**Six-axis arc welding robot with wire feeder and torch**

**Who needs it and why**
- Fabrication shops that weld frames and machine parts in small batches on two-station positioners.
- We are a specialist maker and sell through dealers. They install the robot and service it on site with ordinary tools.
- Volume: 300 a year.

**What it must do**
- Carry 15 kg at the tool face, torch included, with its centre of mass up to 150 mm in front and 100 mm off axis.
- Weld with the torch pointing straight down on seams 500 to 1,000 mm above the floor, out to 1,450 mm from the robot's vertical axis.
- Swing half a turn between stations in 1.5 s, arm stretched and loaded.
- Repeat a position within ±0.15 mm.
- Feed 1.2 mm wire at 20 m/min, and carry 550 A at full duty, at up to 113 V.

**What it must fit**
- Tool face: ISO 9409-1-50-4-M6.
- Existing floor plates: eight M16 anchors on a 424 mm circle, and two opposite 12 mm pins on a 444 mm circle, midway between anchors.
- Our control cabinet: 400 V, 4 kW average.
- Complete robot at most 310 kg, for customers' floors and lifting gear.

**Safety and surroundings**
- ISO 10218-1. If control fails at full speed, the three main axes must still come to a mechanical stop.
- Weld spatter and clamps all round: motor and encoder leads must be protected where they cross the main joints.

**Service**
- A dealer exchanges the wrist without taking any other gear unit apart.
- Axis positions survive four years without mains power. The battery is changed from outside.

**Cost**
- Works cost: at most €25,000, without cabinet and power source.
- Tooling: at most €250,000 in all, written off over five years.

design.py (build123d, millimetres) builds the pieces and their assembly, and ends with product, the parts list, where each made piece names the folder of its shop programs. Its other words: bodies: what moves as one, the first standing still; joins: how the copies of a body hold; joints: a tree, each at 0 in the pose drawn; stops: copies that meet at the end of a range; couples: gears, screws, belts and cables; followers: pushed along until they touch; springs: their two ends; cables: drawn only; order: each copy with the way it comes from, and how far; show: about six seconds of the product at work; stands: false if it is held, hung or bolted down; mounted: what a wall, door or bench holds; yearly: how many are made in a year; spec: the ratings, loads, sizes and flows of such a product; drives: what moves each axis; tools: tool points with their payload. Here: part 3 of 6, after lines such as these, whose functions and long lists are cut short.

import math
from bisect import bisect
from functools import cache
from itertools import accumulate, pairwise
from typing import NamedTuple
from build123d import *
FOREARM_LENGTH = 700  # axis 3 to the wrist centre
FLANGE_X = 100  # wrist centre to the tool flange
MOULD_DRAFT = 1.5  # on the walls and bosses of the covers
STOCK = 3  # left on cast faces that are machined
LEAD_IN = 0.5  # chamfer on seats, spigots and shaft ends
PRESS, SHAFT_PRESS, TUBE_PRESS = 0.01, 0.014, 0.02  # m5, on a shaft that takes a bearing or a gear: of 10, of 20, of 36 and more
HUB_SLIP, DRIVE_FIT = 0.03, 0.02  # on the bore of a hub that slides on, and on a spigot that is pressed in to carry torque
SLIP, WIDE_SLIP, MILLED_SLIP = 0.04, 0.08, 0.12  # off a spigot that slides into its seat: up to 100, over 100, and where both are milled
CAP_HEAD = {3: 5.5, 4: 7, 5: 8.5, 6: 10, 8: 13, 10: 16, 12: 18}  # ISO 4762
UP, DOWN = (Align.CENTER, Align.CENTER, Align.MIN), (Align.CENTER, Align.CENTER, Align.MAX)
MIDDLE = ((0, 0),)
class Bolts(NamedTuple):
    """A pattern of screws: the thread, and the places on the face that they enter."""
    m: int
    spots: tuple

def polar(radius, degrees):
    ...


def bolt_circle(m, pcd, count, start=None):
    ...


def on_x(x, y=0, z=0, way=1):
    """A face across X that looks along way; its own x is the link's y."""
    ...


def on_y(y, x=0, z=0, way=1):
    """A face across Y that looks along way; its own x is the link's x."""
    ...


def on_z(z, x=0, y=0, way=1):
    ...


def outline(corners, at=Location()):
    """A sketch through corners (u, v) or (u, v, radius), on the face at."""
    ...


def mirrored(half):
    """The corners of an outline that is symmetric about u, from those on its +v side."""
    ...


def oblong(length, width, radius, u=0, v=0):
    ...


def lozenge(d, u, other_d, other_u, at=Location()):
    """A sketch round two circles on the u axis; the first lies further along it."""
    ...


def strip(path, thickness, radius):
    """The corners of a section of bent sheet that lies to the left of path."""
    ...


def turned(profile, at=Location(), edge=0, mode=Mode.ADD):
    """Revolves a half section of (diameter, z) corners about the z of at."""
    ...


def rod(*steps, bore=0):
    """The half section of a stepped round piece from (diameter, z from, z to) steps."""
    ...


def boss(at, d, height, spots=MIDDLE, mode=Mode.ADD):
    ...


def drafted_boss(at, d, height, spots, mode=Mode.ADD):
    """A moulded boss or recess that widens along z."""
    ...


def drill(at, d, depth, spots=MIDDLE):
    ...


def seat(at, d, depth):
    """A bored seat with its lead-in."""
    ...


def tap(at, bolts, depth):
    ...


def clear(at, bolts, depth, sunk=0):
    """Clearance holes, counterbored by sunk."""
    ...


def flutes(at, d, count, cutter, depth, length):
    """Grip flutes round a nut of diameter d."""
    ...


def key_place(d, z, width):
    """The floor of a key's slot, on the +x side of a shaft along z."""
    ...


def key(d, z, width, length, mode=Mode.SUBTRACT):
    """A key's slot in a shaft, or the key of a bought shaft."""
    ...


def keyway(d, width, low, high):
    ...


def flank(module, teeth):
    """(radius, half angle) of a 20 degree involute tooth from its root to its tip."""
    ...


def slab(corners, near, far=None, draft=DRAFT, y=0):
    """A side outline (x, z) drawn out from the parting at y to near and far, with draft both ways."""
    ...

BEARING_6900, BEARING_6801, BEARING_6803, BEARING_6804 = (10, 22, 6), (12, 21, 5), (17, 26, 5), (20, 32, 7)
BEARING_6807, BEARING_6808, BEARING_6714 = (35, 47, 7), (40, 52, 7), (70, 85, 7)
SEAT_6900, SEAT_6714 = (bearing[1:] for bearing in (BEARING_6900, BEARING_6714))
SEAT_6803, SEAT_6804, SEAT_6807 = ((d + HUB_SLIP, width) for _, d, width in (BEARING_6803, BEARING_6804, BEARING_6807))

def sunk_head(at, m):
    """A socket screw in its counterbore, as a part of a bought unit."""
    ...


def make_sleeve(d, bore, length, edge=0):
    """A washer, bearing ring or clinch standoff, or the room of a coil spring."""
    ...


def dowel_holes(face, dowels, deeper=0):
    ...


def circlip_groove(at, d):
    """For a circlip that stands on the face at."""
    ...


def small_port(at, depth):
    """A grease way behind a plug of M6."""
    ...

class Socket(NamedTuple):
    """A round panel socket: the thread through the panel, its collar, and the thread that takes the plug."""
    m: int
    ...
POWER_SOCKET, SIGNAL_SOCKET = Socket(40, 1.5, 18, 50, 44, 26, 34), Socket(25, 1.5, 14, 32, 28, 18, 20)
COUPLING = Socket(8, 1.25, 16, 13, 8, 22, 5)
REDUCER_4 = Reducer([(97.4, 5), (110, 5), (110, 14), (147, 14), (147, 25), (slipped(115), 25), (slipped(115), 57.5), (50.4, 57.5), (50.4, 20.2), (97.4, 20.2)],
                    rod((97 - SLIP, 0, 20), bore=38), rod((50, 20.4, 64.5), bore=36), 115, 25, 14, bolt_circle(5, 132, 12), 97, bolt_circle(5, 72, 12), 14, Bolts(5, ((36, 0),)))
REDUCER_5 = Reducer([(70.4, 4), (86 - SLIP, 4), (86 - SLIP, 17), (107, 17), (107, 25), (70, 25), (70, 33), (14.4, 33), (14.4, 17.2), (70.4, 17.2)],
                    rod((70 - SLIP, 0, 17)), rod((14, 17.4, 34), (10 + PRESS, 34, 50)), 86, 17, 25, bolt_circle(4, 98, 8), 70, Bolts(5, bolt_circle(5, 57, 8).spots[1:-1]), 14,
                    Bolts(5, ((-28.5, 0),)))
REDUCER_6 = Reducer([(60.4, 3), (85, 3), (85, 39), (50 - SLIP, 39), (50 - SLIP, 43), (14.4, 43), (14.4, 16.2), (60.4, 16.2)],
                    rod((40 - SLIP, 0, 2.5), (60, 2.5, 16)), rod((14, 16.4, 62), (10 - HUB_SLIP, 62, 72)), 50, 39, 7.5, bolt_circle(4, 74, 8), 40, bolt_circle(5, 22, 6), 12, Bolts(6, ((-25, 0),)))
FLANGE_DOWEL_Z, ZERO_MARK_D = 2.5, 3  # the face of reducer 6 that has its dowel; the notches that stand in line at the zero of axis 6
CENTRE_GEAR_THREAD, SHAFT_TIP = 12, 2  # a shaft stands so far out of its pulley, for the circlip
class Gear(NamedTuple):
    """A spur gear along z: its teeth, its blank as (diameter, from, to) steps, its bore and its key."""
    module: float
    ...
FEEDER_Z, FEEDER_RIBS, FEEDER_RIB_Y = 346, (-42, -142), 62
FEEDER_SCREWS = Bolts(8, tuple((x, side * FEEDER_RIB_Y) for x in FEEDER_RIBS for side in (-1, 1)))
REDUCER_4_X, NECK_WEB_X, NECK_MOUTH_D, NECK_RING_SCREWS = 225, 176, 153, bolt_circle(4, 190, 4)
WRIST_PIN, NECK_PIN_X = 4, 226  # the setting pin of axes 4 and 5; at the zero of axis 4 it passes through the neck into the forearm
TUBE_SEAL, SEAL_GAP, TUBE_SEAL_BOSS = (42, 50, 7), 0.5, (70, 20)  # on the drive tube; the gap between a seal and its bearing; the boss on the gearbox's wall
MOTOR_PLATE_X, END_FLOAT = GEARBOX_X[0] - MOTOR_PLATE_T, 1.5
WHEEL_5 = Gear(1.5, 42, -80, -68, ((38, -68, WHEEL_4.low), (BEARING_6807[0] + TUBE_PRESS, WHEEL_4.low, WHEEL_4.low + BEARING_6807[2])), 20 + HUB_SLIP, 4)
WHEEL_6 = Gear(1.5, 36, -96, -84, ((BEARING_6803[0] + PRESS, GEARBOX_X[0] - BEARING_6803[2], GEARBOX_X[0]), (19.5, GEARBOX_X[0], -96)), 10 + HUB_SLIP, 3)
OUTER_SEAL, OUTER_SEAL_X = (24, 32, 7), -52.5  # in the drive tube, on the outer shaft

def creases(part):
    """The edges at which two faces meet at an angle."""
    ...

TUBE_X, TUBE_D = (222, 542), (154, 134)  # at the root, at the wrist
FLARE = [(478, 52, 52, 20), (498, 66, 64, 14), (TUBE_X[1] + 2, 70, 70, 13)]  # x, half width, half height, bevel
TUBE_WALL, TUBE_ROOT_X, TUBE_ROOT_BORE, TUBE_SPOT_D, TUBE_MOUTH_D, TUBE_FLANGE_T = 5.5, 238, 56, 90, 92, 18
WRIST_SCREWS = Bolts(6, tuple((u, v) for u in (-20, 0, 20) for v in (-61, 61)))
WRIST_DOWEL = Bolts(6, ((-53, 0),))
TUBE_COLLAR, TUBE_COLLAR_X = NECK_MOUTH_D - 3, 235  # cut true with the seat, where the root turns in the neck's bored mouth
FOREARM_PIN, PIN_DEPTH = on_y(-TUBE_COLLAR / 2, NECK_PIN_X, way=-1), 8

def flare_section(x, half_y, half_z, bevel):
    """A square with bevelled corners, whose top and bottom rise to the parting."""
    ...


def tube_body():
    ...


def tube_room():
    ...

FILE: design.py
def make_forearm_tube():
    root, end = on_x(TUBE_X[0], way=-1), on_x(TUBE_X[1])
    with BuildPart() as tube:
        add(tube_body())
        add(tube_room(), mode=Mode.SUBTRACT)
        for face in (root, end):
            boss(face, 200, 6, mode=Mode.SUBTRACT)
        seat(root, REDUCER_4.output_d, REDUCER_4_X - TUBE_X[0])
        boss(on_x(TUBE_ROOT_X), TUBE_SPOT_D, STOCK, mode=Mode.SUBTRACT)
        clear(on_x(TUBE_ROOT_X), REDUCER_4.output_bolts, TUBE_ROOT_X - TUBE_X[0])
        seat(end, TUBE_MOUTH_D, TUBE_FLANGE_T)
        tap(end, WRIST_SCREWS, 15)
        dowel_holes(end, WRIST_DOWEL)
        dowel_holes(on_x(REDUCER_4_X, way=-1), REDUCER_4.dowels)
        turned(rod((TUBE_D[0] + 6, TUBE_X[0], TUBE_COLLAR_X), bore=TUBE_COLLAR), on_x(0), mode=Mode.SUBTRACT)
        drill(FOREARM_PIN, WRIST_PIN, PIN_DEPTH)
    return tube.part


# ================================================================ wrist housing, measured from the wrist centre
WRIST_REAR, WRIST_ROOT = TUBE_X[1] - FOREARM_LENGTH, -128
WRIST_HALF_Y, CHEEK_R = FLARE[-1][1], 57
CHEEK = [(WRIST_REAR + 4, 63), (-110, 63, 3), (-103, 53, 6), (-30, 53)]  # its upper edge, up to the round end
WRIST_SCREW_X = -130
FORK_HALF, FORK_X, FAR_CHEEK_Y = 45, -65, -58
BELT_LENGTH, BELT_PITCH, PULLEY_TEETH, BELT_SLACK = 340, 5, 24, 0.6  # the idler takes up the slack
BEVEL_X, BEVEL_BORE, INPUT_BORE_L, CHEEK_BORE_L = (BELT_PITCH * PULLEY_TEETH + BELT_SLACK - BELT_LENGTH) / 2, 57, 43, 14
# An idler on an eccentric presses on the back of each belt; half a turn of it takes up 1.3 mm of belt.
IDLER, IDLER_AT, IDLER_THROW, IDLER_SEAT = (15, 24, 10), (-68, 26.7), 3, (26, 51)  # the spot face in the near cheek: its diameter and its y
IDLER_SCREW = Bolts(5, ((IDLER_AT[0] + IDLER_THROW, IDLER_AT[1]),))
SWING_PIN = 35.5, 35.5  # at the zero of axis 5 the setting pin passes through the near cheek into the swing body
BELT_ROOM_D, BELT_FLOOR_Y, NEAR_SEAT_Y, CARTRIDGE_FLANGE = 88, 52, 49, (74, 4)
CARTRIDGE_SCREWS, INPUT_SCREWS = Bolts(4, tuple(polar(33, a) for a in (90, 180, 270))), bolt_circle(4, 70, 4)
BELT_COVER_D, BELT_COVER_Y, BELT_COVER_SCREWS = (113, 84), -94, Bolts(5, ((-46, -43), (-46, 43)))
STRIP_SCREWS, COVER_SCREW, COVER_PLUG = Bolts(6, ((-144, -44), (-144, 44))), Bolts(8, ((-65, 0),)), Bolts(4, ((-91, 0),))


@cache
def wrist_body():
    near, far = WRIST_HALF_Y + 2, FAR_CHEEK_Y - 2
    with BuildPart() as body:
        add(slab(mirrored(CHEEK + [(0, 50)]), near, -far))
        turned([(0, far), (2 * CHEEK_R - 3, far), (2 * CHEEK_R + 1, 0), (2 * CHEEK_R - 3, near), (0, near)], on_y(0))
        root = Solid.make_loft([flare_section(x, near, *FLARE[-1][2:]).outer_wire() for x in (WRIST_REAR - 6, WRIST_ROOT + 6)])
        add(root & slab([(WRIST_REAR - 4, -99), (WRIST_ROOT + 2, -99), (WRIST_ROOT + 2, 99), (WRIST_REAR - 4, 99)], 90))
        loft([lozenge(BELT_ROOM_D + grow, 0, BELT_ROOM_D + grow, BEVEL_X, on_y(y)) for grow, y in ((0, BELT_FLOOR_Y), (1.6, near))], ruled=True, mode=Mode.SUBTRACT)
        turned([(0, BELT_FLOOR_Y), (14, BELT_FLOOR_Y), (13, near), (0, near)], on_y(0, COVER_SCREW.spots[0][0]))
    return body.part


@cache
def wrist_room():
    """The fork, the bore of axis 5 and the tee of the bevel gears, with their prints."""
    cored = lambda d: [(0, -100), (d - 8, -100), (d - 6, 0), (d - 8, 100), (0, 100)]
    with BuildPart() as room:
        add(slab(mirrored([(FORK_X, 0), (WRIST_ROOT + 3, FORK_X - WRIST_ROOT - 3), (WRIST_ROOT + 3, 85), (85, 85)]), FORK_HALF))
        turned(cored(BEARING_6714[1]), on_y(0))
        turned(cored(BEVEL_BORE), on_y(0, BEVEL_X))
        turned([(0, WRIST_REAR - 45), (BEVEL_BORE - 8, WRIST_REAR - 32), (BEVEL_BORE - 8, BEVEL_X), (0, BEVEL_X)], on_x(0))
    return room.part


def far_faces():
    """What is milled off the far cheek, and how high: the room for the belt cover, then the cheek itself."""
    far = on_y(FAR_CHEEK_Y, way=-1)
    return (lozenge(BELT_COVER_D[0] + 2, 0, BELT_COVER_D[1] + 2, BEVEL_X, far), 15), (outline(oblong(200, 150, 9, WRIST_ROOT + 102), far), STOCK)


def make_wrist_housing():
    near, far, rear = on_y(WRIST_HALF_Y), on_y(FAR_CHEEK_Y, way=-1), on_x(WRIST_REAR, way=-1)
    with BuildPart() as wrist:
        add(wrist_body())
        add(wrist_room(), mode=Mode.SUBTRACT)
        boss(near, 400, 3, mode=Mode.SUBTRACT)
        boss(rear, 220, 6, mode=Mode.SUBTRACT)
        for face, height in far_faces():
            extrude(face, amount=height, mode=Mode.SUBTRACT)
        seat(on_y(BELT_FLOOR_Y), SEAT_6714[0], CHEEK_BORE_L)
        seat(far, REDUCER_5.d, CHEEK_BORE_L)
        drill(on_y(BELT_FLOOR_Y, BEVEL_X), CARTRIDGE_FLANGE[0] + 1, BELT_FLOOR_Y - NEAR_SEAT_Y)
        seat(on_y(NEAR_SEAT_Y, BEVEL_X), BEVEL_BORE, NEAR_SEAT_Y)
        seat(far * Pos(BEVEL_X, 0), BEVEL_BORE, -FAR_CHEEK_Y)
        seat(rear, BEVEL_BORE, INPUT_BORE_L)
        tap(on_y(NEAR_SEAT_Y, BEVEL_X), CARTRIDGE_SCREWS, 11)
        tap(far * Pos(BEVEL_X, 0), CARTRIDGE_SCREWS, 11)
        tap(rear, INPUT_SCREWS, 11)
        tap(far, REDUCER_5.case_bolts, 15)
        tap(far, BELT_COVER_SCREWS, 15)
        boss(on_y(IDLER_SEAT[1]), IDLER_SEAT[0], BELT_FLOOR_Y - IDLER_SEAT[1], IDLER_SCREW.spots, Mode.SUBTRACT)
        for face in (on_y(IDLER_SEAT[1]), far):
            tap(face, IDLER_SCREW, 15)
        drill(near, WRIST_PIN, WRIST_HALF_Y, [SWING_PIN])
        dowel_holes(rear, WRIST_DOWEL)
        tap(near, STRIP_SCREWS, 14)
        tap(near, COVER_SCREW, 15)
        clear(on_x(WRIST_SCREW_X + 20), WRIST_SCREWS, WRIST_SCREW_X + 20 - WRIST_REAR, 20)
    return wrist.part


WRIST_COVER_T, STRIP, STRIP_T = 3, (26, 104), 2
GAUGE_LID, GAUGE_HOLE = (42, 14, 1), (8, ((0, -14), (0, 14)))  # it swings aside from two holes, through which the belt's tension is measured


def make_wrist_cover():
    with BuildPart() as cover:
        extrude(outline(mirrored([(WRIST_REAR, 57), (-112, 57, 3), (-107, 51, 6), (-30, 51), (0, 48)])), amount=WRIST_COVER_T)
        boss(on_z(0), 2 * CHEEK_R - 3, WRIST_COVER_T)
        clear(on_z(WRIST_COVER_T), STRIP_SCREWS, WRIST_COVER_T)
        clear(on_z(WRIST_COVER_T), COVER_SCREW, WRIST_COVER_T)
        tap(on_z(WRIST_COVER_T), COVER_PLUG, WRIST_COVER_T)
        drill(on_z(WRIST_COVER_T, *COVER_PLUG.spots[0]), GAUGE_HOLE[0], WRIST_COVER_T, GAUGE_HOLE[1])
    return cover.part


def make_gauge_lid():
    length, width, t = GAUGE_LID
    with BuildPart() as lid:
        with BuildSketch():
            SlotOverall(length, width, rotation=90)
        extrude(amount=t)
        clear(on_z(t), Bolts(COVER_PLUG.m, MIDDLE), t)
    return lid.part


def make_wrist_strip():
    with BuildPart() as sheet:
        extrude(outline(oblong(*STRIP, 4, STRIP_SCREWS.spots[0][0])), amount=STRIP_T)
        clear(on_z(STRIP_T), STRIP_SCREWS, STRIP_T)
    return sheet.part


BELT_COVER_GRIP, BELT_COVER_FILLET = 4, 1.2


def make_belt_cover():
    height, (front, rear) = FAR_CHEEK_Y - BELT_COVER_Y, BELT_COVER_D
    with BuildPart() as room:
        extrude(lozenge(front - 4.5, 0, rear - 4.5, BEVEL_X), amount=height - 2.5, taper=MOULD_DRAFT)
        drafted_boss(on_z(0), 13, height, BELT_COVER_SCREWS.spots, Mode.SUBTRACT)
        fillet([crease for crease in creases(room.part) if crease.center().Z > 1], BELT_COVER_FILLET)
    with BuildPart() as cover:
        extrude(lozenge(front, 0, rear, BEVEL_X), amount=height, taper=MOULD_DRAFT)
        fillet(cover.edges().group_by(Axis.Z)[-1], 3)
        add(room.part, mode=Mode.SUBTRACT)
        drafted_boss(on_z(BELT_COVER_GRIP), 9.2, height, BELT_COVER_SCREWS.spots, Mode.SUBTRACT)
        clear(on_z(BELT_COVER_GRIP), BELT_COVER_SCREWS, BELT_COVER_GRIP)
    return cover.part


# ---------------------------------------------------------------- the gear trains of axes 5 and 6
# Mitre gears, cross shafts, cartridges and pulleys are measured from the point where the axes of their gears meet.
class Mitre(NamedTuple):
    module: float
    teeth: int
    face: float
    hub: float
    back: float
    bore: float


SMALL_MITRE, LARGE_MITRE = Mitre(1.5, 20, 6, 18, 22, 10), Mitre(2, 26, 10, 36, 44, 10)
HOLLOW_MITRE = LARGE_MITRE._replace(bore=20)
FAR_SHIFT = LARGE_MITRE.back - SMALL_MITRE.back  # the far shaft lies this much further out than the near one
GEAR_SEAT, CARTRIDGE_BORE, CARTRIDGE_END, PULLEY_END = 10, 17.5, 53, 67
OUTER_SHAFT, FRONT_SHAFT_D, INNER_SHAFT_D, OUTER_SHAFT_END = (25, 13), 26, BEARING_6801[0], 29
# The seals behind the gear's bearing of each cross shaft, in the input cartridge, and in both ends of the outer shaft; how far a track runs on past its seal
CROSS_SEAL, INPUT_SEAL, INNER_SEAL, TRACK_RUN_OUT = (12, 19, 5), (22, 35, 7), (INNER_SHAFT_D, 16, 3), 4
CROSS_SEAL_Z, INPUT_SEAL_Z = SMALL_MITRE.back + BEARING_6900[2] + SEAL_GAP, HOLLOW_MITRE.back + BEARING_6804[2] + 3
# The outer shaft is pressed together from two tubes round a ball bearing that halves the inner shaft's span: that would whirl at 12000 rpm, and runs at 4400.
STEADY_X, SHAFT_JOINT_L = 256, 20
OUTER_KEYS, INNER_KEYS = (-70, FOREARM_LENGTH + BEVEL_X - 38.5), (-90, FOREARM_LENGTH + BEVEL_X - 17)
CROSS_KEYS = SMALL_MITRE.back - 5, PULLEY_END - 5
BELT_WIDTH, PULLEY_FLANGE = 9, (42, 1.5)
BELT_Z = (CARTRIDGE_END + 1 + PULLEY_END) / 2  # its middle
PULLEY_R = BELT_PITCH * PULLEY_TEETH / 2 / math.pi
PITCH_LINE, BELT_BACK, BELT_TOOTH = 0.57, 1.17, (3, 2.06)  # HTD 5M
CARTRIDGE_PORT, SWING_PORT_X = (24, 0), 22  # the mitre gears' grease goes in by the near cartridge and out by the far one


@cache
def make_mitre_gear(gear):
    """A straight bevel gear for shafts at right angles; the teeth are those of its back cone."""
    pitch, root2 = gear.module * gear.teeth / 2, math.sqrt(2)
    side = [(r / root2 / (2 * pitch - r / root2), a * root2) for r, a in flank(gear.module, gear.teeth * root2)]
    rays = [polar(slope, k * 360 / gear.teeth + way * a) for k in range(gear.teeth) for way in (-1, 1) for slope, a in side[::-way]]
    inner = pitch - gear.face / root2
    front = inner * (1 + 1.25 * gear.module / root2 / pitch)
    with BuildPart() as wheel:
        loft([outline([(u * z, v * z) for u, v in rays], on_z(z)) for z in (inner - 3, pitch + 4)], ruled=True)
        turned([(0, front), (2 * (2 * inner - front), front), (3 * inner, 0.5 * inner), (3 * pitch, 0.5 * pitch), (2 * pitch - 6, pitch + 3), (0, pitch + 3)], mode=Mode.INTERSECT)
        turned(rod((gear.hub, pitch + 1, gear.back - 0.5), (gear.bore + 3.6, gear.back - 0.5, gear.back)))
        drill(on_z(gear.back), gear.bore, gear.back)
        if gear is HOLLOW_MITRE:  # the bearing of the inner shaft is set in it with retaining compound
            drill(on_z(SMALL_MITRE.back + BEARING_6900[2]), SEAT_6900[0] + HUB_SLIP, gear.back)
        keyway(gear.bore, 4 if gear is HOLLOW_MITRE else 3, OUTER_SHAFT_END if gear is HOLLOW_MITRE else 0, gear.back)
    return wheel.part


def make_outer_shaft():
    """The rear half of the shaft of axis 5; measured along the forearm."""
    (d, bore), end, joint = OUTER_SHAFT, round(WHEEL_5.bore), STEADY_X - SHAFT_JOINT_L
    shoulder, (track, _, wide) = WHEEL_5.end + END_FLOAT, OUTER_SEAL
    front = rod((track, shoulder + 2, OUTER_SEAL_X + wide + TRACK_RUN_OUT), (d, OUTER_SEAL_X + wide + TRACK_RUN_OUT, joint), (BEARING_6801[1] + DRIVE_FIT, joint, STEADY_X - 0.5), bore=bore)
    with BuildPart() as shaft:
        turned([(bore, WHEEL_5.low), (end, WHEEL_5.low), (end, shoulder), (track - 2, shoulder), *front[1:]], edge=0.3)  # the cone leads the seal's lip on
        seat(on_z(WHEEL_5.low, way=-1), *INNER_SEAL[1:])
        key(end, OUTER_KEYS[0], 4, 10)
    return shaft.part


def make_front_shaft():
    """The front half of the shaft of axis 5, with the seat of the steady bearing; measured along the forearm."""
    apex, joint, (track, _, wide) = FOREARM_LENGTH + BEVEL_X, STEADY_X - SHAFT_JOINT_L, INPUT_SEAL
    front, run_out, mouth = apex - HOLLOW_MITRE.back - BEARING_6804[2], apex - INPUT_SEAL_Z - wide - TRACK_RUN_OUT, on_z(joint, way=-1)
    with BuildPart() as shaft:
        turned(rod((FRONT_SHAFT_D, joint, run_out), (track, run_out, front), (BEARING_6804[0] + SHAFT_PRESS, front, apex - OUTER_SHAFT_END), bore=OUTER_SHAFT[1]), edge=0.3)
        seat(mouth, BEARING_6801[1], SHAFT_JOINT_L + BEARING_6801[2])
        drill(mouth, 18, SHAFT_JOINT_L + BEARING_6801[2] + 1)
        seat(on_z(apex - OUTER_SHAFT_END), *INNER_SEAL[1:])
        key(BEARING_6804[0], OUTER_KEYS[1], 4, 10)
    return shaft.part


def make_inner_shaft():
    """Drives axis 6; measured along the forearm."""
    apex, end, shoulder = FOREARM_LENGTH + BEVEL_X, round(WHEEL_6.bore), WHEEL_6.high + END_FLOAT
    front = apex - SMALL_MITRE.back - BEARING_6900[2]
    with BuildPart() as shaft:
        turned(rod((end, WHEEL_6.steps[0][1] + END_FLOAT, shoulder), (INNER_SHAFT_D - 0.02, shoulder, front), (BEARING_6900[0] + PRESS, front, apex - SMALL_MITRE.back + GEAR_SEAT)), edge=0.3)
        for x in INNER_KEYS:
            key(BEARING_6900[0], x, 3, 8)
    return shaft.part


@cache
def make_cross_shaft():
    seat_d, low, high = BEARING_6900[0] + PRESS, SMALL_MITRE.back + BEARING_6900[2], CARTRIDGE_END - BEARING_6900[2]
    with BuildPart() as shaft:
        turned(rod((seat_d, SMALL_MITRE.back - GEAR_SEAT, low), (CROSS_SEAL[0], low, high), (seat_d, high, PULLEY_END + SHAFT_TIP)), edge=0.3)
        circlip_groove(on_z(PULLEY_END), BEARING_6900[0])
        for z in CROSS_KEYS:
            key(BEARING_6900[0], z, 3, 8)
    return shaft.part


def cartridge(*steps):
    """A housing for the two bearings of a cross shaft, with the seal between them."""
    turned(rod(*steps, bore=CARTRIDGE_BORE), edge=LEAD_IN)
    seat(on_z(SMALL_MITRE.back, way=-1), *SEAT_6900)
    seat(on_z(CROSS_SEAL_Z - SEAL_GAP, way=-1), CROSS_SEAL[1], CROSS_SEAL[2] + SEAL_GAP)
    seat(on_z(CARTRIDGE_END), *SEAT_6900)


def make_near_cartridge():
    with BuildPart() as housing:
        cartridge((30, SMALL_MITRE.back, 30), (BEVEL_BORE - SLIP, 30, NEAR_SEAT_Y), (CARTRIDGE_FLANGE[0], NEAR_SEAT_Y, CARTRIDGE_END))
        clear(on_z(CARTRIDGE_END), CARTRIDGE_SCREWS, CARTRIDGE_FLANGE[1])
        small_port(on_z(CARTRIDGE_END, *CARTRIDGE_PORT), CARTRIDGE_END)
    return housing.part


def make_far_cartridge():
    (d, t), face = CARTRIDGE_FLANGE, -FAR_CHEEK_Y - FAR_SHIFT
    with BuildPart() as housing:
        cartridge((BEVEL_BORE - SLIP, SMALL_MITRE.back, face), (d, face, face + t), (30, face + t, CARTRIDGE_END))
        clear(on_z(face + t), CARTRIDGE_SCREWS, t)
        small_port(on_z(face + t, *CARTRIDGE_PORT), face + t)
    return housing.part


INPUT_FLANGE_T, INPUT_SUNK, INPUT_BOSS_D = 8, 4.5, 46


def make_input_cartridge():
    """Carries the outer shaft, and centres the wrist in the forearm."""
    face, end = BEVEL_X - WRIST_REAR, INPUT_SEAL_Z + INPUT_SEAL[2] + SEAL_GAP
    with BuildPart() as housing:
        turned(rod((BEVEL_BORE - SLIP, HOLLOW_MITRE.back, face), (TUBE_MOUTH_D - SLIP, face, face + INPUT_FLANGE_T), (INPUT_BOSS_D, face + INPUT_FLANGE_T, end), bore=28), edge=LEAD_IN)
        seat(on_z(HOLLOW_MITRE.back, way=-1), *SEAT_6804)
        seat(on_z(end), INPUT_SEAL[1], end - INPUT_SEAL_Z)
        clear(on_z(face + INPUT_FLANGE_T), INPUT_SCREWS, INPUT_FLANGE_T, INPUT_SUNK)
    return housing.part


SWING_HALF, SWING_FRONT, SWING_BORE, SWING_SEAT, TRUNNION_SUNK = 43, 45, 36, 4.5, 5.5
REDUCER_5_Y, REDUCER_6_X = FAR_CHEEK_Y + REDUCER_5.seat, SWING_FRONT + REDUCER_6.seat
SWING_DOWEL_SUNK = 2.5  # its dowel lies so much deeper than half way, and passes between the cheeks
SWING_PORTS = [on_z(side * SWING_HALF, SWING_PORT_X, way=side) for side in (1, -1)]


def make_trunnion():
    """The near journal of axis 5."""
    with BuildPart() as journal:
        cartridge((SWING_BORE - SLIP, SMALL_MITRE.back, SWING_HALF), (BEARING_6714[0] + 3.6, SWING_HALF, FORK_HALF), (BEARING_6714[0] + TUBE_PRESS, FORK_HALF, CARTRIDGE_END))
        clear(on_z(CARTRIDGE_END), REDUCER_5.output_bolts, CARTRIDGE_END - SWING_HALF, TRUNNION_SUNK)
    return journal.part


def make_swing_body():
    near, front = on_y(SWING_HALF), on_x(SWING_FRONT)
    with BuildPart() as swing:
        boss(on_y(-SWING_HALF), 2 * SWING_HALF, 2 * SWING_HALF)
        Box(SWING_FRONT, 2 * SWING_HALF, 2 * SWING_HALF, align=(Align.MIN, Align.CENTER, Align.CENTER))
        seat(near, SWING_BORE, SWING_HALF + SWING_BORE / 2)
        seat(on_y(-SWING_HALF, way=-1), REDUCER_5.output_d, SWING_HALF + REDUCER_5_Y)
        seat(front, REDUCER_6.d, SWING_SEAT)
        drill(front, SWING_BORE - 2, SWING_FRONT)
        clear(near, REDUCER_5.output_bolts, 2 * SWING_HALF)
        tap(front, REDUCER_6.case_bolts, 14)
        dowel_holes(on_y(REDUCER_5_Y, way=-1), REDUCER_5.dowels, SWING_DOWEL_SUNK)
        drill(near, WRIST_PIN, 7, [SWING_PIN])
        for port in SWING_PORTS:
            small_port(port, SWING_HALF)
    return swing.part


@cache
def make_pulley():
    (flange, t), tip = PULLEY_FLANGE, PULLEY_R - PITCH_LINE
    low, high = CARTRIDGE_END + 1, PULLEY_END
    with BuildPart() as pulley:
        boss(on_z(low + t), 2 * tip, high - low - 2 * t)
        width, depth = BELT_TOOTH[0] + 0.25, BELT_TOOTH[1] + 0.1
        extrude([lozenge(width, tip + 1, width, tip - depth + width / 2, Rot(0, 0, k * 360 / PULLEY_TEETH) * on_z(low)) for k in range(PULLEY_TEETH)], amount=high - low, mode=Mode.SUBTRACT)
        turned(rod((13.6, CARTRIDGE_END, low), (flange, low, low + t), (20, low + t, high - t), (flange, high - t, high)))
        drill(on_z(high), BEARING_6900[0] + HUB_SLIP, high)
        keyway(BEARING_6900[0], 3, 0, high)
    return pulley.part


def belt_line(out):
    """The belt's way, so far outside its pitch line: round the pulley on axis 5, under the idler, round the pulley on the cross shaft, and straight back."""
    r, idler, centre, far = PULLEY_R + out, IDLER[1] / 2 + BELT_BACK + 0.02 - out, Vector(IDLER_AT), Vector(BEVEL_X, 0)
    a, b = (Vector(polar(1, math.degrees(math.atan2(to.Y, to.X) + side * math.acos((r + idler) / to.length)))) for to, side in ((centre, -1), (centre - far, 1)))
    arc = Edge.make_three_point_arc
    return Wire([arc((0, -r), (r, 0), a * r), Edge.make_line(a * r, centre - a * idler), arc(centre - a * idler, centre - Vector(0, idler), centre - b * idler),
                 Edge.make_line(centre - b * idler, far + b * r), arc(far + b * r, far - Vector(r, 0), far - Vector(0, r)), Edge.make_line(far - Vector(0, r), (0, -r))])


@cache
def make_belt():
    root, (width, depth), line = 0.02 - PITCH_LINE, BELT_TOOTH, belt_line(0)
    wrap, span, at = BELT_PITCH * PULLEY_TEETH / 2, (BELT_LENGTH // BELT_PITCH - PULLEY_TEETH) // 2, on_z(BELT_Z - BELT_WIDTH / 2)
    runs = (wrap, PULLEY_TEETH // 2), (line.length - 2 * wrap + BEVEL_X, span), (wrap, PULLEY_TEETH // 2), (-BEVEL_X, span)
    steps = [0, *accumulate(length / count for length, count in runs for _ in range(count))][:-1]
    places = [Plane(line @ (s / line.length), x_dir=(line % (s / line.length)).cross(Vector(0, 0, 1)), z_dir=(0, 0, 1)).location for s in steps]
    with BuildPart() as belt:
        extrude(at * Face(belt_line(BELT_BACK), [belt_line(root)]), amount=BELT_WIDTH)
        tooth = outline([(root + 0.5, -width / 2), (root + 0.5, width / 2), (root - depth, width / 2, 1.4), (root - depth, -width / 2, 1.4)])
        extrude([at * place * tooth for place in places], amount=BELT_WIDTH)
    return belt.part


IDLER_Z = BELT_Z - IDLER[2] / 2, BELT_Z + IDLER[2] / 2
ECCENTRIC_D, PEG_HOLE = 18, (3, ((-4.5, 0),))


def eccentric(foot):
    """Carries an idler. A peg in its small hole turns it about its screw, which then clamps it."""
    low, high = IDLER_Z
    with BuildPart() as pin:
        turned(rod((ECCENTRIC_D, foot, low), (IDLER[0] + PRESS, low, high)), edge=0.3)
        clear(on_z(high, IDLER_THROW), Bolts(IDLER_SCREW.m, MIDDLE), high - foot)
        drill(on_z(high), PEG_HOLE[0], 6, PEG_HOLE[1])
    return pin.part


def make_near_eccentric():
    return eccentric(IDLER_SEAT[1])


def make_far_eccentric():
    return eccentric(-FAR_CHEEK_Y - FAR_SHIFT)


# ISO 9409-1-50-4-M6: the pilot is 6 deep over the screw heads. A second dowel, in the back and opposite the tool's, clocks the flange on its reducer.
TOOL_FLANGE_D, TOOL_PILOT, TOOL_SCREWS, TOOL_DOWEL = 63, 31.5, bolt_circle(6, 50, 4), Bolts(6, ((25, 0),))
TOOL_FLANGE_BACK, TOOL_FLANGE_FLOOR = REDUCER_6_X - 2, REDUCER_6_X + 5
ZERO_MARK, ZERO_MARK_L = ((-TOOL_FLANGE_D / 2 - ZERO_MARK_D / 6, 0),), 7


def make_tool_flange():
    """Measured from the wrist centre."""
    top = on_z(FLANGE_X)
    with BuildPart() as flange:
        turned([(0, REDUCER_6_X), (REDUCER_6.output_d, REDUCER_6_X), (REDUCER_6.output_d, TOOL_FLANGE_BACK), (TOOL_FLANGE_D, TOOL_FLANGE_BACK), (TOOL_FLANGE_D, FLANGE_X),
                (TOOL_PILOT, FLANGE_X), (TOOL_PILOT, TOOL_FLANGE_FLOOR), (0, TOOL_FLANGE_FLOOR)], edge=LEAD_IN)
        clear(on_z(TOOL_FLANGE_FLOOR), REDUCER_6.output_bolts, TOOL_FLANGE_FLOOR - REDUCER_6_X)
        tap(top, TOOL_SCREWS, FLANGE_X - TOOL_FLANGE_BACK)
        dowel_holes(top, TOOL_DOWEL)
        dowel_holes(on_z(TOOL_FLANGE_BACK, way=-1), REDUCER_6.dowels)
        boss(on_z(TOOL_FLANGE_BACK), ZERO_MARK_D, ZERO_MARK_L, ZERO_MARK, Mode.SUBTRACT)
    return flange.part


# ================================================================ torch, measured along the tool axis from the wrist centre
TORCH_Y = 145
MOUNT_X, MOUNT_D, MOUNT_FOOT = (116, 195), (84, 60), 8
MOUNT_SCREWS, HOLDER_SCREWS, MOUNT_PILOT = bolt_circle(5, 72, 4, 22.5), bolt_circle(6, 40, 4), (20, 3)
INSULATOR_SEAT = 13, 10  # for a screw's head and washer
HOLDER_T, HOLDER_FOOT, HOLDER_END, HOLDER_LEG = 44, 14, 318, 16
TORCH_D, TORCH_X, TORCH_FLAT = 76, (216, 328), 35
TORCH_SCREWS = Bolts(6, ((-22, 0), (22, 0)))
TORCH_SCREW_X = 284
MOUNT_DOWEL, HOLDER_DOWEL, TORCH_DOWELS = Bolts(6, ((-35, 0),)), Bolts(6, ((-20, 0),)), Bolts(6, ((-48, 0), (0, 0)))
TORCH_SEAT = Plane((-TORCH_FLAT, 0, TORCH_SCREW_X), x_dir=(0, 0, 1), z_dir=(-1, 0, 0)).location
LOCK_THREAD, NECK_THREAD, NOZZLE_THREAD = (52, 1.5), (48, 1.5), (22, 1)
SPIGOT_L, RELIEF = 20, (3, 2.4)  # a thread with its relief
CURRENT_TUBE, CURRENT_TUBE_X = (14, 6), (150, 461)
JACKET, JACKET_X, TORCH_BORE = (15.875, 0.9), (160, 455), 16  # tube 5/8 inch, and its wall
WATER_PORTS, WATER_WAY, WATER_RING = ((172, 0), (184, 180)), 4, (438, 445)  # each port's place and turn, the width of its channel, and where the two meet
NUT_FLUTES = 12, 10, 1.5, 46  # count, cutter, depth, length
SUPPORT_X, CABLE_PLUG_D, HOSE_D = (-5, 112), 68, 42
SLEEVE_D, SLEEVE_END, NOZZLE_D, TORCH_END = 40, 443, 25, 508
# The nozzle's heat goes through its brass holder and a ceramic tube into the water jacket: 4 W/K, so that 220 W warm it by 55 K
NOZZLE_HOLDER_X, CERAMIC, CERAMIC_X, BOND_LINE = (405, SLEEVE_END + 14), (18, TORCH_BORE), (403, SLEEVE_END + 15), 0.1
COLLAR_L, NUT_REACH, NECK_NUT = 6, 22, (62, 59)
PLUG_X, SLEEVE_X = TORCH_X[0] - SPIGOT_L, TORCH_X[1] + SPIGOT_L  # the faces that the two nuts clamp
PLUG_SCREWS, HOSE_CLIP_AT = [Pos(0, 0, z) * Rot(0, 0, turn) for z in (130, 171) for turn in (-42, 42)], Pos(0, 0, 156) * Rot(0, 0, 55)
BUTTON_AT, ELBOWS_AT = Pos(0, 0, 162), (Pos(0, 0, 144) * Rot(0, 0, -60), Pos(0, 0, 144) * Rot(0, 0, 90))


def make_insulating_flange():
    """Keeps the welding current out of the wrist's bearings."""
    top = on_z(MOUNT_X[0])
    with BuildPart() as flange:
        turned(rod((TOOL_PILOT - SLIP, FLANGE_X - 5.5, FLANGE_X), (MOUNT_D[0], FLANGE_X, MOUNT_X[0])), edge=LEAD_IN)
        seat(top, *MOUNT_PILOT)
        clear(top, TOOL_SCREWS, MOUNT_X[0] - FLANGE_X)
        drill(top, *INSULATOR_SEAT, TOOL_SCREWS.spots)
        tap(top, MOUNT_SCREWS, MOUNT_X[0] - FLANGE_X)
        dowel_holes(on_z(FLANGE_X, way=-1), TOOL_DOWEL)
        dowel_holes(top, MOUNT_DOWEL)
    return flange.part


def make_collision_mount():
    (low, high), (foot, body), (pilot, deep) = MOUNT_X, MOUNT_D, MOUNT_PILOT
    bellows = [(body - 12 * (k % 2), low + 42 + 4 * k, 1) for k in range(7)]
    with BuildPart() as mount:
        turned([(0, low - deep + 0.5), (pilot - SLIP, low - deep + 0.5), (pilot - SLIP, low), (foot, low), (foot, low + MOUNT_FOOT), (body, low + MOUNT_FOOT), *bellows, (body, high),
                (pilot - SLIP, high), (pilot - SLIP, high + deep - 0.5), (0, high + deep - 0.5)], edge=LEAD_IN)
        clear(on_z(low + MOUNT_FOOT), MOUNT_SCREWS, MOUNT_FOOT)
        tap(on_z(high), HOLDER_SCREWS, 13)
        dowel_holes(on_z(low, way=-1), MOUNT_DOWEL)
        dowel_holes(on_z(high), HOLDER_DOWEL)
    return mount.part


def make_torch_holder():
    face, root, half = TORCH_Y - TORCH_FLAT, MOUNT_X[1], MOUNT_D[1] / 2
    corners = [(root, -half, 3), (root + HOLDER_FOOT, -half, 3), (root + HOLDER_FOOT, half, 9), (root + 45, face - HOLDER_LEG, 20), (HOLDER_END, face - HOLDER_LEG, 6), (HOLDER_END, face),
               (TORCH_X[0] + 4, face), (root + 8, face - 22, 9), (root, half + 12, 9)]
    with BuildPart() as holder:
        extrude(outline(corners, on_z(-HOLDER_T / 2)), amount=HOLDER_T)
        seat(on_x(root, way=-1), *MOUNT_PILOT)
        clear(on_x(root + HOLDER_FOOT), HOLDER_SCREWS, HOLDER_FOOT)
        clear(on_y(face, TORCH_SCREW_X), TORCH_SCREWS, HOLDER_LEG)
        dowel_holes(on_x(root, way=-1), HOLDER_DOWEL)
        dowel_holes(on_y(face, TORCH_SCREW_X), TORCH_DOWELS)
    return holder.part


def spigot(thread, root, way):
    """The steps of a thread that stands out from a shoulder, with its relief."""
    (d, _), (wide, deep) = thread, RELIEF
    return [(d - deep, *sorted((root, root + way * wide))), (d, *sorted((root + way * wide, root + way * SPIGOT_L)))][::way]


def make_torch_body():
    """Its x points away from the holder."""
    low, high = TORCH_X
    rear, front = rod(*spigot(LOCK_THREAD, low, -1)), rod(*spigot(NECK_THREAD, high, 1))
    with BuildPart() as body:
        turned([(TORCH_BORE, PLUG_X), *rear[1:-1], (TORCH_D, low, 6), (TORCH_D, high, 4), *front[1:-1], (TORCH_BORE, SLEEVE_X)], edge=LEAD_IN)
        boss(on_x(-TORCH_FLAT, z=(low + high) / 2, way=-1), high - low + 30, 5, mode=Mode.SUBTRACT)
        tap(TORCH_SEAT, TORCH_SCREWS, 17)
        dowel_holes(TORCH_SEAT, TORCH_DOWELS)
    return body.part


def make_current_tube():
    """Carries the current round the wire's liner and the gas. Water runs out along one channel and back along the other"""
    (d, bore), (low, high), (start, end) = CURRENT_TUBE, CURRENT_TUBE_X, WATER_RING
    with BuildPart() as tube:
        turned(rod((d, low, high), bore=bore), edge=LEAD_IN)
        turned(rod((d, start, end), bore=d - 4), mode=Mode.SUBTRACT)
        for port, turn in WATER_PORTS:
            channel = lozenge(WATER_WAY, (start + end) / 2, WATER_WAY, port, Rot(0, 0, turn) * key_place(d, 0, WATER_WAY))
            extrude(channel, amount=d / 2, mode=Mode.SUBTRACT)
        tap(on_z(high), Bolts(8, MIDDLE), 13)
    return tube.part


def make_water_jacket():
    """Silver-brazed over the current tube's channels"""
    (d, wall), (low, high) = JACKET, JACKET_X
    with BuildPart() as jacket:
        turned(rod((d, low, high), bore=d - 2 * wall))
        for port, turn in WATER_PORTS:
            drill(Rot(0, 0, turn) * on_x(d / 2, z=port), WATER_WAY, 3)
    return jacket.part

def union_nut(d, length, thread, bore, reach=NUT_REACH):
    """Its shoulder bears at z = 0, and its thread runs toward +z for reach."""
    with BuildPart() as nut:
        turned([(bore, reach - length), (d, reach - length), (d, reach), (thread[0], reach), (thread[0], COLLAR_L), (thread[0] + 0.6, COLLAR_L), (thread[0] + 0.6, 0), (bore, 0)], edge=LEAD_IN)
        flutes(on_z(reach - length), d, *NUT_FLUTES)
    return nut.part


def make_lock_nut():
    return union_nut(66, 30, LOCK_THREAD, 42.5)


def make_neck_nut():
    return union_nut(*NECK_NUT, NECK_THREAD, SLEEVE_D + 0.5)


def make_neck_sleeve():
    """Covers the live jacket and the nozzle's holder, and ends short of the nozzle."""
    end, room, floor = SLEEVE_END - 1, NOZZLE_D + 0.4, CERAMIC_X[0]
    with BuildPart() as sleeve:
        turned([*rod((45, SLEEVE_X, SLEEVE_X + COLLAR_L), bore=TORCH_BORE)[:-1], (SLEEVE_D, SLEEVE_X + COLLAR_L), (SLEEVE_D, SLEEVE_END - 10), (NOZZLE_D + 5, end),
                (room, end), (room, floor), (TORCH_BORE, floor)], edge=LEAD_IN)
    return sleeve.part


def make_nozzle_holder():
    """Bonded to the cooled jacket, with the ceramic tube between them for the nozzle's sensing"""
    (low, high), (d, pitch), relief = NOZZLE_HOLDER_X, NOZZLE_THREAD, SLEEVE_END + RELIEF[0]
    with BuildPart() as holder:
        turned(rod((NOZZLE_D, low, SLEEVE_END), (d - 1.4 * pitch, SLEEVE_END, relief), (d, relief, high), bore=CERAMIC[0] + BOND_LINE), edge=0.3)
    return holder.part


def make_ceramic_tube():
    return make_sleeve(*CERAMIC, CERAMIC_X[1] - CERAMIC_X[0])


def make_gas_nozzle():
    bore = NOZZLE_THREAD[0] - NOZZLE_THREAD[1]
    with BuildPart() as nozzle:
        turned([(NOZZLE_THREAD[0], SLEEVE_END), (NOZZLE_D, SLEEVE_END), (NOZZLE_D, TORCH_END - 20), (NOZZLE_D - 6, TORCH_END), (16, TORCH_END), (16, TORCH_END - 22), (bore, TORCH_END - 22),
                (bore, SLEEVE_END + 17), (NOZZLE_THREAD[0], SLEEVE_END + 17)], edge=0.3)
    return nozzle.part


def make_gas_diffuser():
    with BuildPart() as diffuser:
        turned(rod((8, -10, 0), (13, 0, 20), bore=4), edge=0.3)
        tap(on_z(20), Bolts(6, MIDDLE), 10)
        boss(on_x(-7, z=5), 2.5, 14, mode=Mode.SUBTRACT)
        boss(on_y(-7, z=5), 2.5, 14, mode=Mode.SUBTRACT)
    return diffuser.part


def make_contact_tip():
    with BuildPart() as tip:
        turned([(1.4, -8), (6, -8), (6, 0), (8, 0), (8, 18), (4, 24), (1.4, 24)])
    return tip.part


SUPPORT_SEAT, SUPPORT_GRIP = 50, 14


def make_torch_plug():
    """The torch's end of the cable: its collar lies under the lock nut, and its socket takes the current tube, with a ring of water at each port.
    The socket's contact and its O-rings are left out"""
    neck, low, socket = PLUG_X - COLLAR_L, SUPPORT_X[1], CURRENT_TUBE[0] + 0.1
    with BuildPart() as plug:
        turned([(HOSE_D, low - SUPPORT_GRIP), (SUPPORT_SEAT, low - SUPPORT_GRIP), (SUPPORT_SEAT, low), (CABLE_PLUG_D - 6, low), (CABLE_PLUG_D, low + 12), (CABLE_PLUG_D, neck - 12),
                (42, neck - 12), (42, neck), (49, neck), (49, PLUG_X), (TORCH_BORE, PLUG_X), (TORCH_BORE, JACKET_X[0] - 1), (socket, JACKET_X[0] - 1), (socket, CURRENT_TUBE_X[0]),
                (CURRENT_TUBE[1], CURRENT_TUBE_X[0]), (CURRENT_TUBE[1], low + 10), (HOSE_D, low + 10)], edge=LEAD_IN)
        for port, _ in WATER_PORTS:
            boss(on_z(port - 3), TORCH_BORE + 8, 6, mode=Mode.SUBTRACT)
        extrude(outline(oblong(16, 16, 2), BUTTON_AT * on_x(CABLE_PLUG_D / 2 - 4)), amount=6, mode=Mode.SUBTRACT)
        for place in ELBOWS_AT:
            turned(rod((8, -9, 0), (14, 0, 4)), place * on_x(CABLE_PLUG_D / 2 - 1), mode=Mode.SUBTRACT)
        for place in PLUG_SCREWS:
            sunk_head(place * on_x(CABLE_PLUG_D / 2), 3)
        drill(HOSE_CLIP_AT * on_x(CABLE_PLUG_D / 2), 8, 6)
    return plug.part


def make_hose_clip():
    """For the blow-out hose, on a stem in the torch plug."""
    with BuildPart() as clip:
        boss(on_z(-6), 8, 12)
        extrude(outline(oblong(12, 12, 2), on_z(6)), amount=12)
        boss(on_y(-6, z=15), 7, 12, mode=Mode.SUBTRACT)
    return clip.part


def make_inch_button():
    with BuildPart() as button:
        extrude(outline(oblong(16, 16, 2)), amount=7)
        chamfer(button.edges().group_by(Axis.Z)[-1], 1)
    return button.part


@cache
def make_elbow_fitting():
    with BuildPart() as elbow:
        turned(rod((8, -7, 0), (12, 0, 6), (10, 6, 20)), edge=LEAD_IN)
        boss(on_y(0, z=14), 9, 16)
        drill(on_y(16, z=14), 6, 18)
        drill(on_z(15), 4, 22)
    return elbow.part


SUPPORT_RIB = 12


def hose_support(length, root, tip):
    """A ribbed sleeve that keeps the torch cable from kinking; its seat is at z = 0."""
    ribs = range(SUPPORT_GRIP + 2, length - SUPPORT_RIB + 1, SUPPORT_RIB)
    across = lambda z: root + (tip - root) * z / length
    side = [corner for z in ribs for corner in ((across(z), z), (across(z) - 8, z + 3), (across(z) - 8, z + 6), (across(z), z + 9))]
    with BuildPart() as support:
        turned([(SUPPORT_SEAT, 0), (root, 0), *side, (tip, length), (HOSE_D + 0.5, length), (HOSE_D + 0.5, SUPPORT_GRIP + 1), (SUPPORT_SEAT, SUPPORT_GRIP + 1)])
    return support.part


def make_torch_support():
    return hose_support(SUPPORT_X[1] - SUPPORT_X[0], 66, 55)


# ================================================================ wire feeder, in the frame of the elbow housing
PLATE_T, PLATE_HALF, PLATE_X = 6, 143, (83, -300)
# The bracket of the supply hoses is bolted under the plate, beside the box. It comes off with its hoses on, and the motor hood then draws straight back
SUPPLY_Z, SUPPLY_FOOT, SUPPLY_BOLTS = FEEDER_Z - PLATE_T, (60, 224), Bolts(6, tuple((x, side * 100) for x in (-255, -285) for side in (-1, 1)))
TAIL_HALF, TAIL = 45, [(-376, 93), (-376, 165), (-333, SUPPLY_Z), (PLATE_X[1], SUPPLY_Z)]
HOLDER_AT, HOLDER_BOLTS, CONDUIT_D = on_x(TAIL[0][0] - PLATE_T, z=124, way=-1), Bolts(6, ((-33, 0), (33, 0))), 44
BOX_X, BOX_Z, BOX_HALF, BOX_T, BOX_SEAM = (56, -300), (376, 620), 75, 2, 594
RAIL_Y, RAIL_WIDTH = 38, 16
RAIL_FEET = Bolts(6, tuple((x, side * RAIL_Y) for x in (20, -264) for side in (-1, 1)))
# A tab of each end wall lies on the floor. Two rivets join them, and the box's screws clamp both to the rails.
# The peak of axis 1, 180 N sideways, moves the drive 0.1 mm, with 46 MPa beside the screws
BOX_TAB, TAB_GAP, TAB_X, RIVET = 28, 0.1, (BOX_X[0] - 16, BOX_X[1] + 16), (7, 2.4, 4.1)  # the rivet's head, its height, and its hole
TAB_Z = BOX_Z[0] + 2 * BOX_T + TAB_GAP
BOX_FEET, BOX_RIVETS = (Bolts(m, tuple((x, side * y) for x in TAB_X for side in (-1, 1))) for m, y in ((6, RAIL_Y), (4, 58)))
POST_SCREWS = Bolts(5, tuple((x, z) for x in (-14, -147) for z in (396, 564)))  # on a face that looks along -y
WIRE_Z, WIRE_D = 548, 1.2
CONTROL_SPOTS, COOLANT_SPOTS, AIR_SPOT = ((45, 592), (45, 536)), ((50, 484), (50, 442)), (62, 564)
INLET_SPOTS, SUPPLY_SPOT = ((50, 484), (50, 442), (-45, 442)), (45, 592)  # coolant in and out, and gas; the socket of the control cable
TORCH_SOCKET, INLET = Socket(40, 1.5, 14, 48, 44, 22, 8), Socket(40, 1.5, 14, 56, 52, 34, CONDUIT_D)
CURRENT_LEAD = 23  # 150 mm2, for 550 A at full duty
CURRENT_INLET, CURRENT_SPOT = Socket(32, 1.5, 14, 42, 38, 30, CURRENT_LEAD), (-26.5, 488)  # its gland
VALVE_AT, VALVE_FOOT_T, VALVE_SCREWS = on_z(BOX_Z[0] + BOX_T, -80, -7) * Rot(0, 0, 90), 3, Bolts(4, ((-18, 0), (18, 0)))  # on the box's floor, off the live drive
CONNECTOR_END, SUPPORT_END = 228, 395


def make_feeder_plate():
    (front, rear), top = PLATE_X, on_z(FEEDER_Z + PLATE_T)
    with BuildPart() as plate:
        extrude(outline(mirrored([(front, PLATE_HALF, 2), (rear, PLATE_HALF, 20)]), on_z(FEEDER_Z)), amount=PLATE_T)
        for bolts in (FEEDER_SCREWS, RAIL_FEET, SUPPLY_BOLTS):
            clear(top, bolts, PLATE_T)
    return plate.part


def make_supply_bracket():
    (length, width), rear, top = SUPPLY_FOOT, PLATE_X[1], on_z(FEEDER_Z)
    with BuildPart() as bracket:
        extrude(outline(oblong(length, width, 8, rear + length / 2), on_z(SUPPLY_Z)), amount=PLATE_T)
        extrude(outline(strip(TAIL, PLATE_T, 2 * PLATE_T), on_y(0, way=-1)), amount=TAIL_HALF, both=True)
        clear(top, SUPPLY_BOLTS, PLATE_T)
        drill(top, CAP_HEAD[RAIL_FEET.m] + 4, PLATE_T, RAIL_FEET.spots[2:])
        clear(HOLDER_AT, HOLDER_BOLTS, PLATE_T)
    return bracket.part


@cache
def make_feeder_rail():
    """A second barrier between the welding current and the robot: no screw reaches from plate to box."""
    low, (front, rear) = FEEDER_Z + PLATE_T, BOX_X
    with BuildPart() as rail:
        with Locations(((front + rear) / 2, 0, low)):
            Box(front - rear, RAIL_WIDTH, BOX_Z[0] - low, align=UP)
        for face, bolts in ((on_z(low, way=-1), RAIL_FEET), (on_z(BOX_Z[0]), BOX_FEET)):
            tap(face, Bolts(bolts.m, tuple((x, 0) for x, _ in bolts.spots[::2])), 18)
    return rail.part


def box_holes():
    """(diameter, y, z) in the front wall, and in the rear wall."""
    front = [(TORCH_SOCKET.m, 0, WIRE_Z), *((SIGNAL_SOCKET.m, *s) for s in CONTROL_SPOTS), *((COUPLING.m, *s) for s in (*COOLANT_SPOTS, AIR_SPOT))]
    rear = [(INLET.m, 0, WIRE_Z), (CURRENT_INLET.m, *CURRENT_SPOT), (SIGNAL_SOCKET.m, *SUPPLY_SPOT), *((COUPLING.m, *s) for s in INLET_SPOTS)]
    return [[(d + 0.5, y, z) for d, y, z in wall] for wall in (front, rear)]


BOX_EDGE, BOX_OPEN = 2 * BOX_T + 1, BOX_T + 0.5 - BOX_HALF  # where a flange starts from a corner, and where it ends at the door
BOX_LIP, LID_Y = 8, 69  # the near wall's top edge leans in at 45 degrees, toward the lid's edge
BOX_CORNER_Z = BOX_Z[0] + BOX_EDGE + BOX_T, BOX_SEAM - BOX_LIP - 3  # the bends of the end walls lie between the tabs and the lip
BOX_EARS = LID_Y - BOX_T - 0.5, BOX_Z[1] - BOX_T - 0.5  # front and rear walls rise under the door


def make_feeder_box():
    """The near wall, with the front, the rear and the floor folded from it."""
    (front, rear), low, (start, end), under = BOX_X, BOX_Z[0], BOX_CORNER_Z, TAB_Z - BOX_T
    with BuildPart() as box:
        extrude(outline(strip([(front, BOX_OPEN), (front, BOX_HALF), (rear, BOX_HALF), (rear, BOX_OPEN)], BOX_T, BOX_T), on_z(start)), amount=end - start)
        side = [(BOX_OPEN, low), (BOX_HALF, low), (BOX_HALF, BOX_SEAM - BOX_LIP), (BOX_HALF - BOX_LIP, BOX_SEAM)]
        extrude(outline(strip(side, BOX_T, BOX_T), on_x(rear + BOX_EDGE)), amount=front - rear - 2 * BOX_EDGE)
        ear = [(BOX_OPEN, end), (BOX_EARS[0], end), (*BOX_EARS, 3), (BOX_OPEN, BOX_EARS[1], 3)]
        extrude([outline(ear, on_x(x)) for x in (front - BOX_T, rear)], amount=BOX_T)
        tabs = [(front - BOX_TAB, under), (front, under), (front, start)], [(rear, start), (rear, under), (rear + BOX_TAB, under)]
        extrude([outline(strip(path, BOX_T, BOX_T), on_y(LID_Y, way=-1)) for path in tabs], amount=LID_Y - BOX_OPEN)
        for x, holes in zip((front, rear + BOX_T), box_holes()):
            for d, y, z in holes:
                drill(on_x(x, y, z), d, BOX_T)
        drill(on_y(BOX_HALF - BOX_T, way=-1), POST_SCREWS.m, BOX_T, POST_SCREWS.spots)
        clear(on_z(TAB_Z), BOX_FEET, TAB_Z - low)
        drill(on_z(TAB_Z), RIVET[2], TAB_Z - low, BOX_RIVETS.spots)
        clear(VALVE_AT, VALVE_SCREWS, BOX_T)
    return box.part


@cache
def make_box_rivet():
    """As set."""
    (head, high, _), d, grip = RIVET, BOX_RIVETS.m, TAB_Z - BOX_Z[0]
    with BuildPart() as rivet:
        turned([(0, high), (d, high, head / 2), (head, 0), (d, 0), (d, -grip), (head, -grip), (d, -grip - high, head / 2), (0, -grip - high)])
    return rivet.part


DOOR_PATH = [(LID_Y, BOX_SEAM + 3), (LID_Y, BOX_Z[1]), (-BOX_HALF, BOX_Z[1]), (-BOX_HALF, BOX_Z[0])]


def make_feeder_door():
    with BuildPart() as door:
        extrude(outline(strip(DOOR_PATH, BOX_T, BOX_T), on_x(BOX_X[1])), amount=BOX_X[0] - BOX_X[1])
        clear(on_y(-BOX_HALF, way=-1), POST_SCREWS, BOX_T)
    return door.part


# ---------------------------------------------------------------- the four-roller wire drive
# Its pieces lie on the door's side of the drive plate: z = 0 on that face, and z runs toward the door.
DRIVE_Y, DRIVE_T, DRIVE_X = 17, 15, sum(x for x, _ in POST_SCREWS.spots) / 4
DRIVE_AT = on_y(DRIVE_Y, way=-1)
ROLLER_BORE, ROLLER_Z, ROLLER_WASHER = 22, (11.8, 23.8), (24, 10.1, 1)  # a roller slides off its key when its axle is out
ROLLER_KEY_Z = sum(ROLLER_Z) / 2
ROLLER_GEAR = Gear(1.5, 20, 0.2, 9, ((25, 9, ROLLER_Z[0]), (ROLLER_BORE - SLIP, *ROLLER_Z)), 10, 0)
ROLLER_PITCH = ROLLER_GEAR.module * ROLLER_GEAR.teeth
ROLLER_DX, PINION_DROP = polar(ROLLER_PITCH, 20)
LOWER_ROLLERS, UPPER_ROLLERS = (Bolts(8, tuple((DRIVE_X + side * ROLLER_DX, WIRE_Z + way * ROLLER_PITCH / 2) for side in (-1, 1))) for way in (-1, 1))
FEED_SHAFT_D = 10
FEED_PINION, FEED_PINION_AT = Gear(1.5, 20, 0.5, 10, (), FEED_SHAFT_D + HUB_SLIP, 3), (DRIVE_X, WIRE_Z - ROLLER_PITCH / 2 - PINION_DROP)
FEED_MOTOR_SCREWS = Bolts(5, tuple(polar(22, a) for a in (90, 225, 315)))
# The motor is kept off the live plate by a laminate flange, a bush round each screw, and its laminate pinion.
INSULATOR, INSULATOR_SPIGOT, FEED_PILOT = (58, 2), (26, 6), 20
FEED_MOTOR_Z, BUSH, BUSH_SEAT = -DRIVE_T - INSULATOR[1], (7, 5.2, 5, 12, 2), 10  # the bush's diameter, bore and length, and its collar's; how deep the collar lies
AXLE, PIVOT_SCREW = (10, 25, 8, 13, 16, 7), (8, 25, 6, 11, 13, 5.5)  # ISO 7379
# Each upper roller rides on an arm that swings up. An eye bolt swings between both tips, and its knob sets the spring whose cupped washer presses them down.
# Swung out, the washer sinks 0.8 onto a stop nut, which keeps the setting. Swung in, its flange rides up the arms' edges at 16 degrees, with 45 N at the knob,
# and drops 0.4 past centre. The knob is of polyamide and closed at its top, so that no live metal comes within 10 of the lid.
# Spring, wire and pivot bores lie nearly in one plane, so that nothing cocks.
ARM_PIVOTS = Bolts(PIVOT_SCREW[2], tuple((DRIVE_X + side * 53, WIRE_Z + 11) for side in (-1, 1)))  # so near the wire's level that the teeth lift straight out of mesh
ARM_REACH, ARM_HUB_R, ARM_BEAM, ARM_LEAN, ARM_SWING = 49, 7, (22, 31), 28, 33  # from the pivot: the tip, the hub, the beam's underside and top; the flank's lean; open, against a door post
ARM_CHEEK, ARM_Z, NOTCH_Z, NOTCH = (15, 36), (0.2, 24.9), WIRE_Z + 5, (12, 43)  # the cheek, which carries the axle, lies in a notch of the plate
ARM_FORK = 43.5, 11.9  # from this z on the tip is cut back to this reach; the washer's cup swings in between the tips, and stops on their steps
SPRING_D, SPRING_WIRE, SPRING_L, SPRING_FREE, SPRING_COILS = 14, 2, 17, 23, 3.5  # 162 N: each roller presses with 140 N, and the four pull the wire with 110 N
EYE, EYE_BOLT_L, EYE_AT, EYE_SWING = (6, 14, 7), 50, (WIRE_Z + 10, 20), 118  # DIN 444 LB: thread, eye and its width; the pin's height and z; open, against the slot's floor
# Along the eye bolt, from its pin
ARM_TOP = ARM_PIVOTS.spots[0][1] + ARM_BEAM[1] - EYE_AT[0]
CUP, CUP_FLOOR_T, CUP_FLANGE = (18, 15), 2, (34, 2.5)  # the washer's outside and its bore
SPRING_SEAT, CUP_DROP, CUP_LIFT = ARM_TOP - 8, 0.8, 4  # its rim meets the knob before the spring is solid
STOP_NUT_T, KNOB, NUT_TURNS = 3, (24, 14, 11.5), 1.5  # the knob's diameter, height and thread; so many turns further in, it sets 200 N
GUIDE_X, GUIDE_Z, GUIDE_SIZE, GUIDE_BORE = -135, WIRE_Z - 12, (12, 30, 22), 2
LINER_D, LINER_SEAT = 4, 4  # a PTFE liner takes the live wire from the conduit into the wire guide
LINER_MOUTH = on_x(-GUIDE_SIZE[0] / 2, WIRE_Z - GUIDE_Z, DRIVE_Y, -1)
GUIDE_SCREWS = Bolts(4, ((0, -9), (0, 2)))
CENTRE_GUIDE, CENTRE_GUIDE_SCREWS = (20, (WIRE_Z - 7, WIRE_Z + 26), 27.5), Bolts(4, ((DRIVE_X, WIRE_Z + 10), (DRIVE_X, WIRE_Z + 20)))  # width, foot and top, depth
# A slit block clamps the torch socket's stem to the drive plate, which so takes the pull of the torch cable. The welding current enters by a lug on the block's screw.
STEM_D, STEM_L, SOCKET_CLAMP, SOCKET_CLAMP_X, CLAMP_SLIT = 22, 60, (25, 60, 2 * DRIVE_Y), 21, 4
PINCH_SCREW, LUG_SCREW, LUG_TURN = Bolts(10, ((0, 20),)), Bolts(10, ((0, -19),)), 205
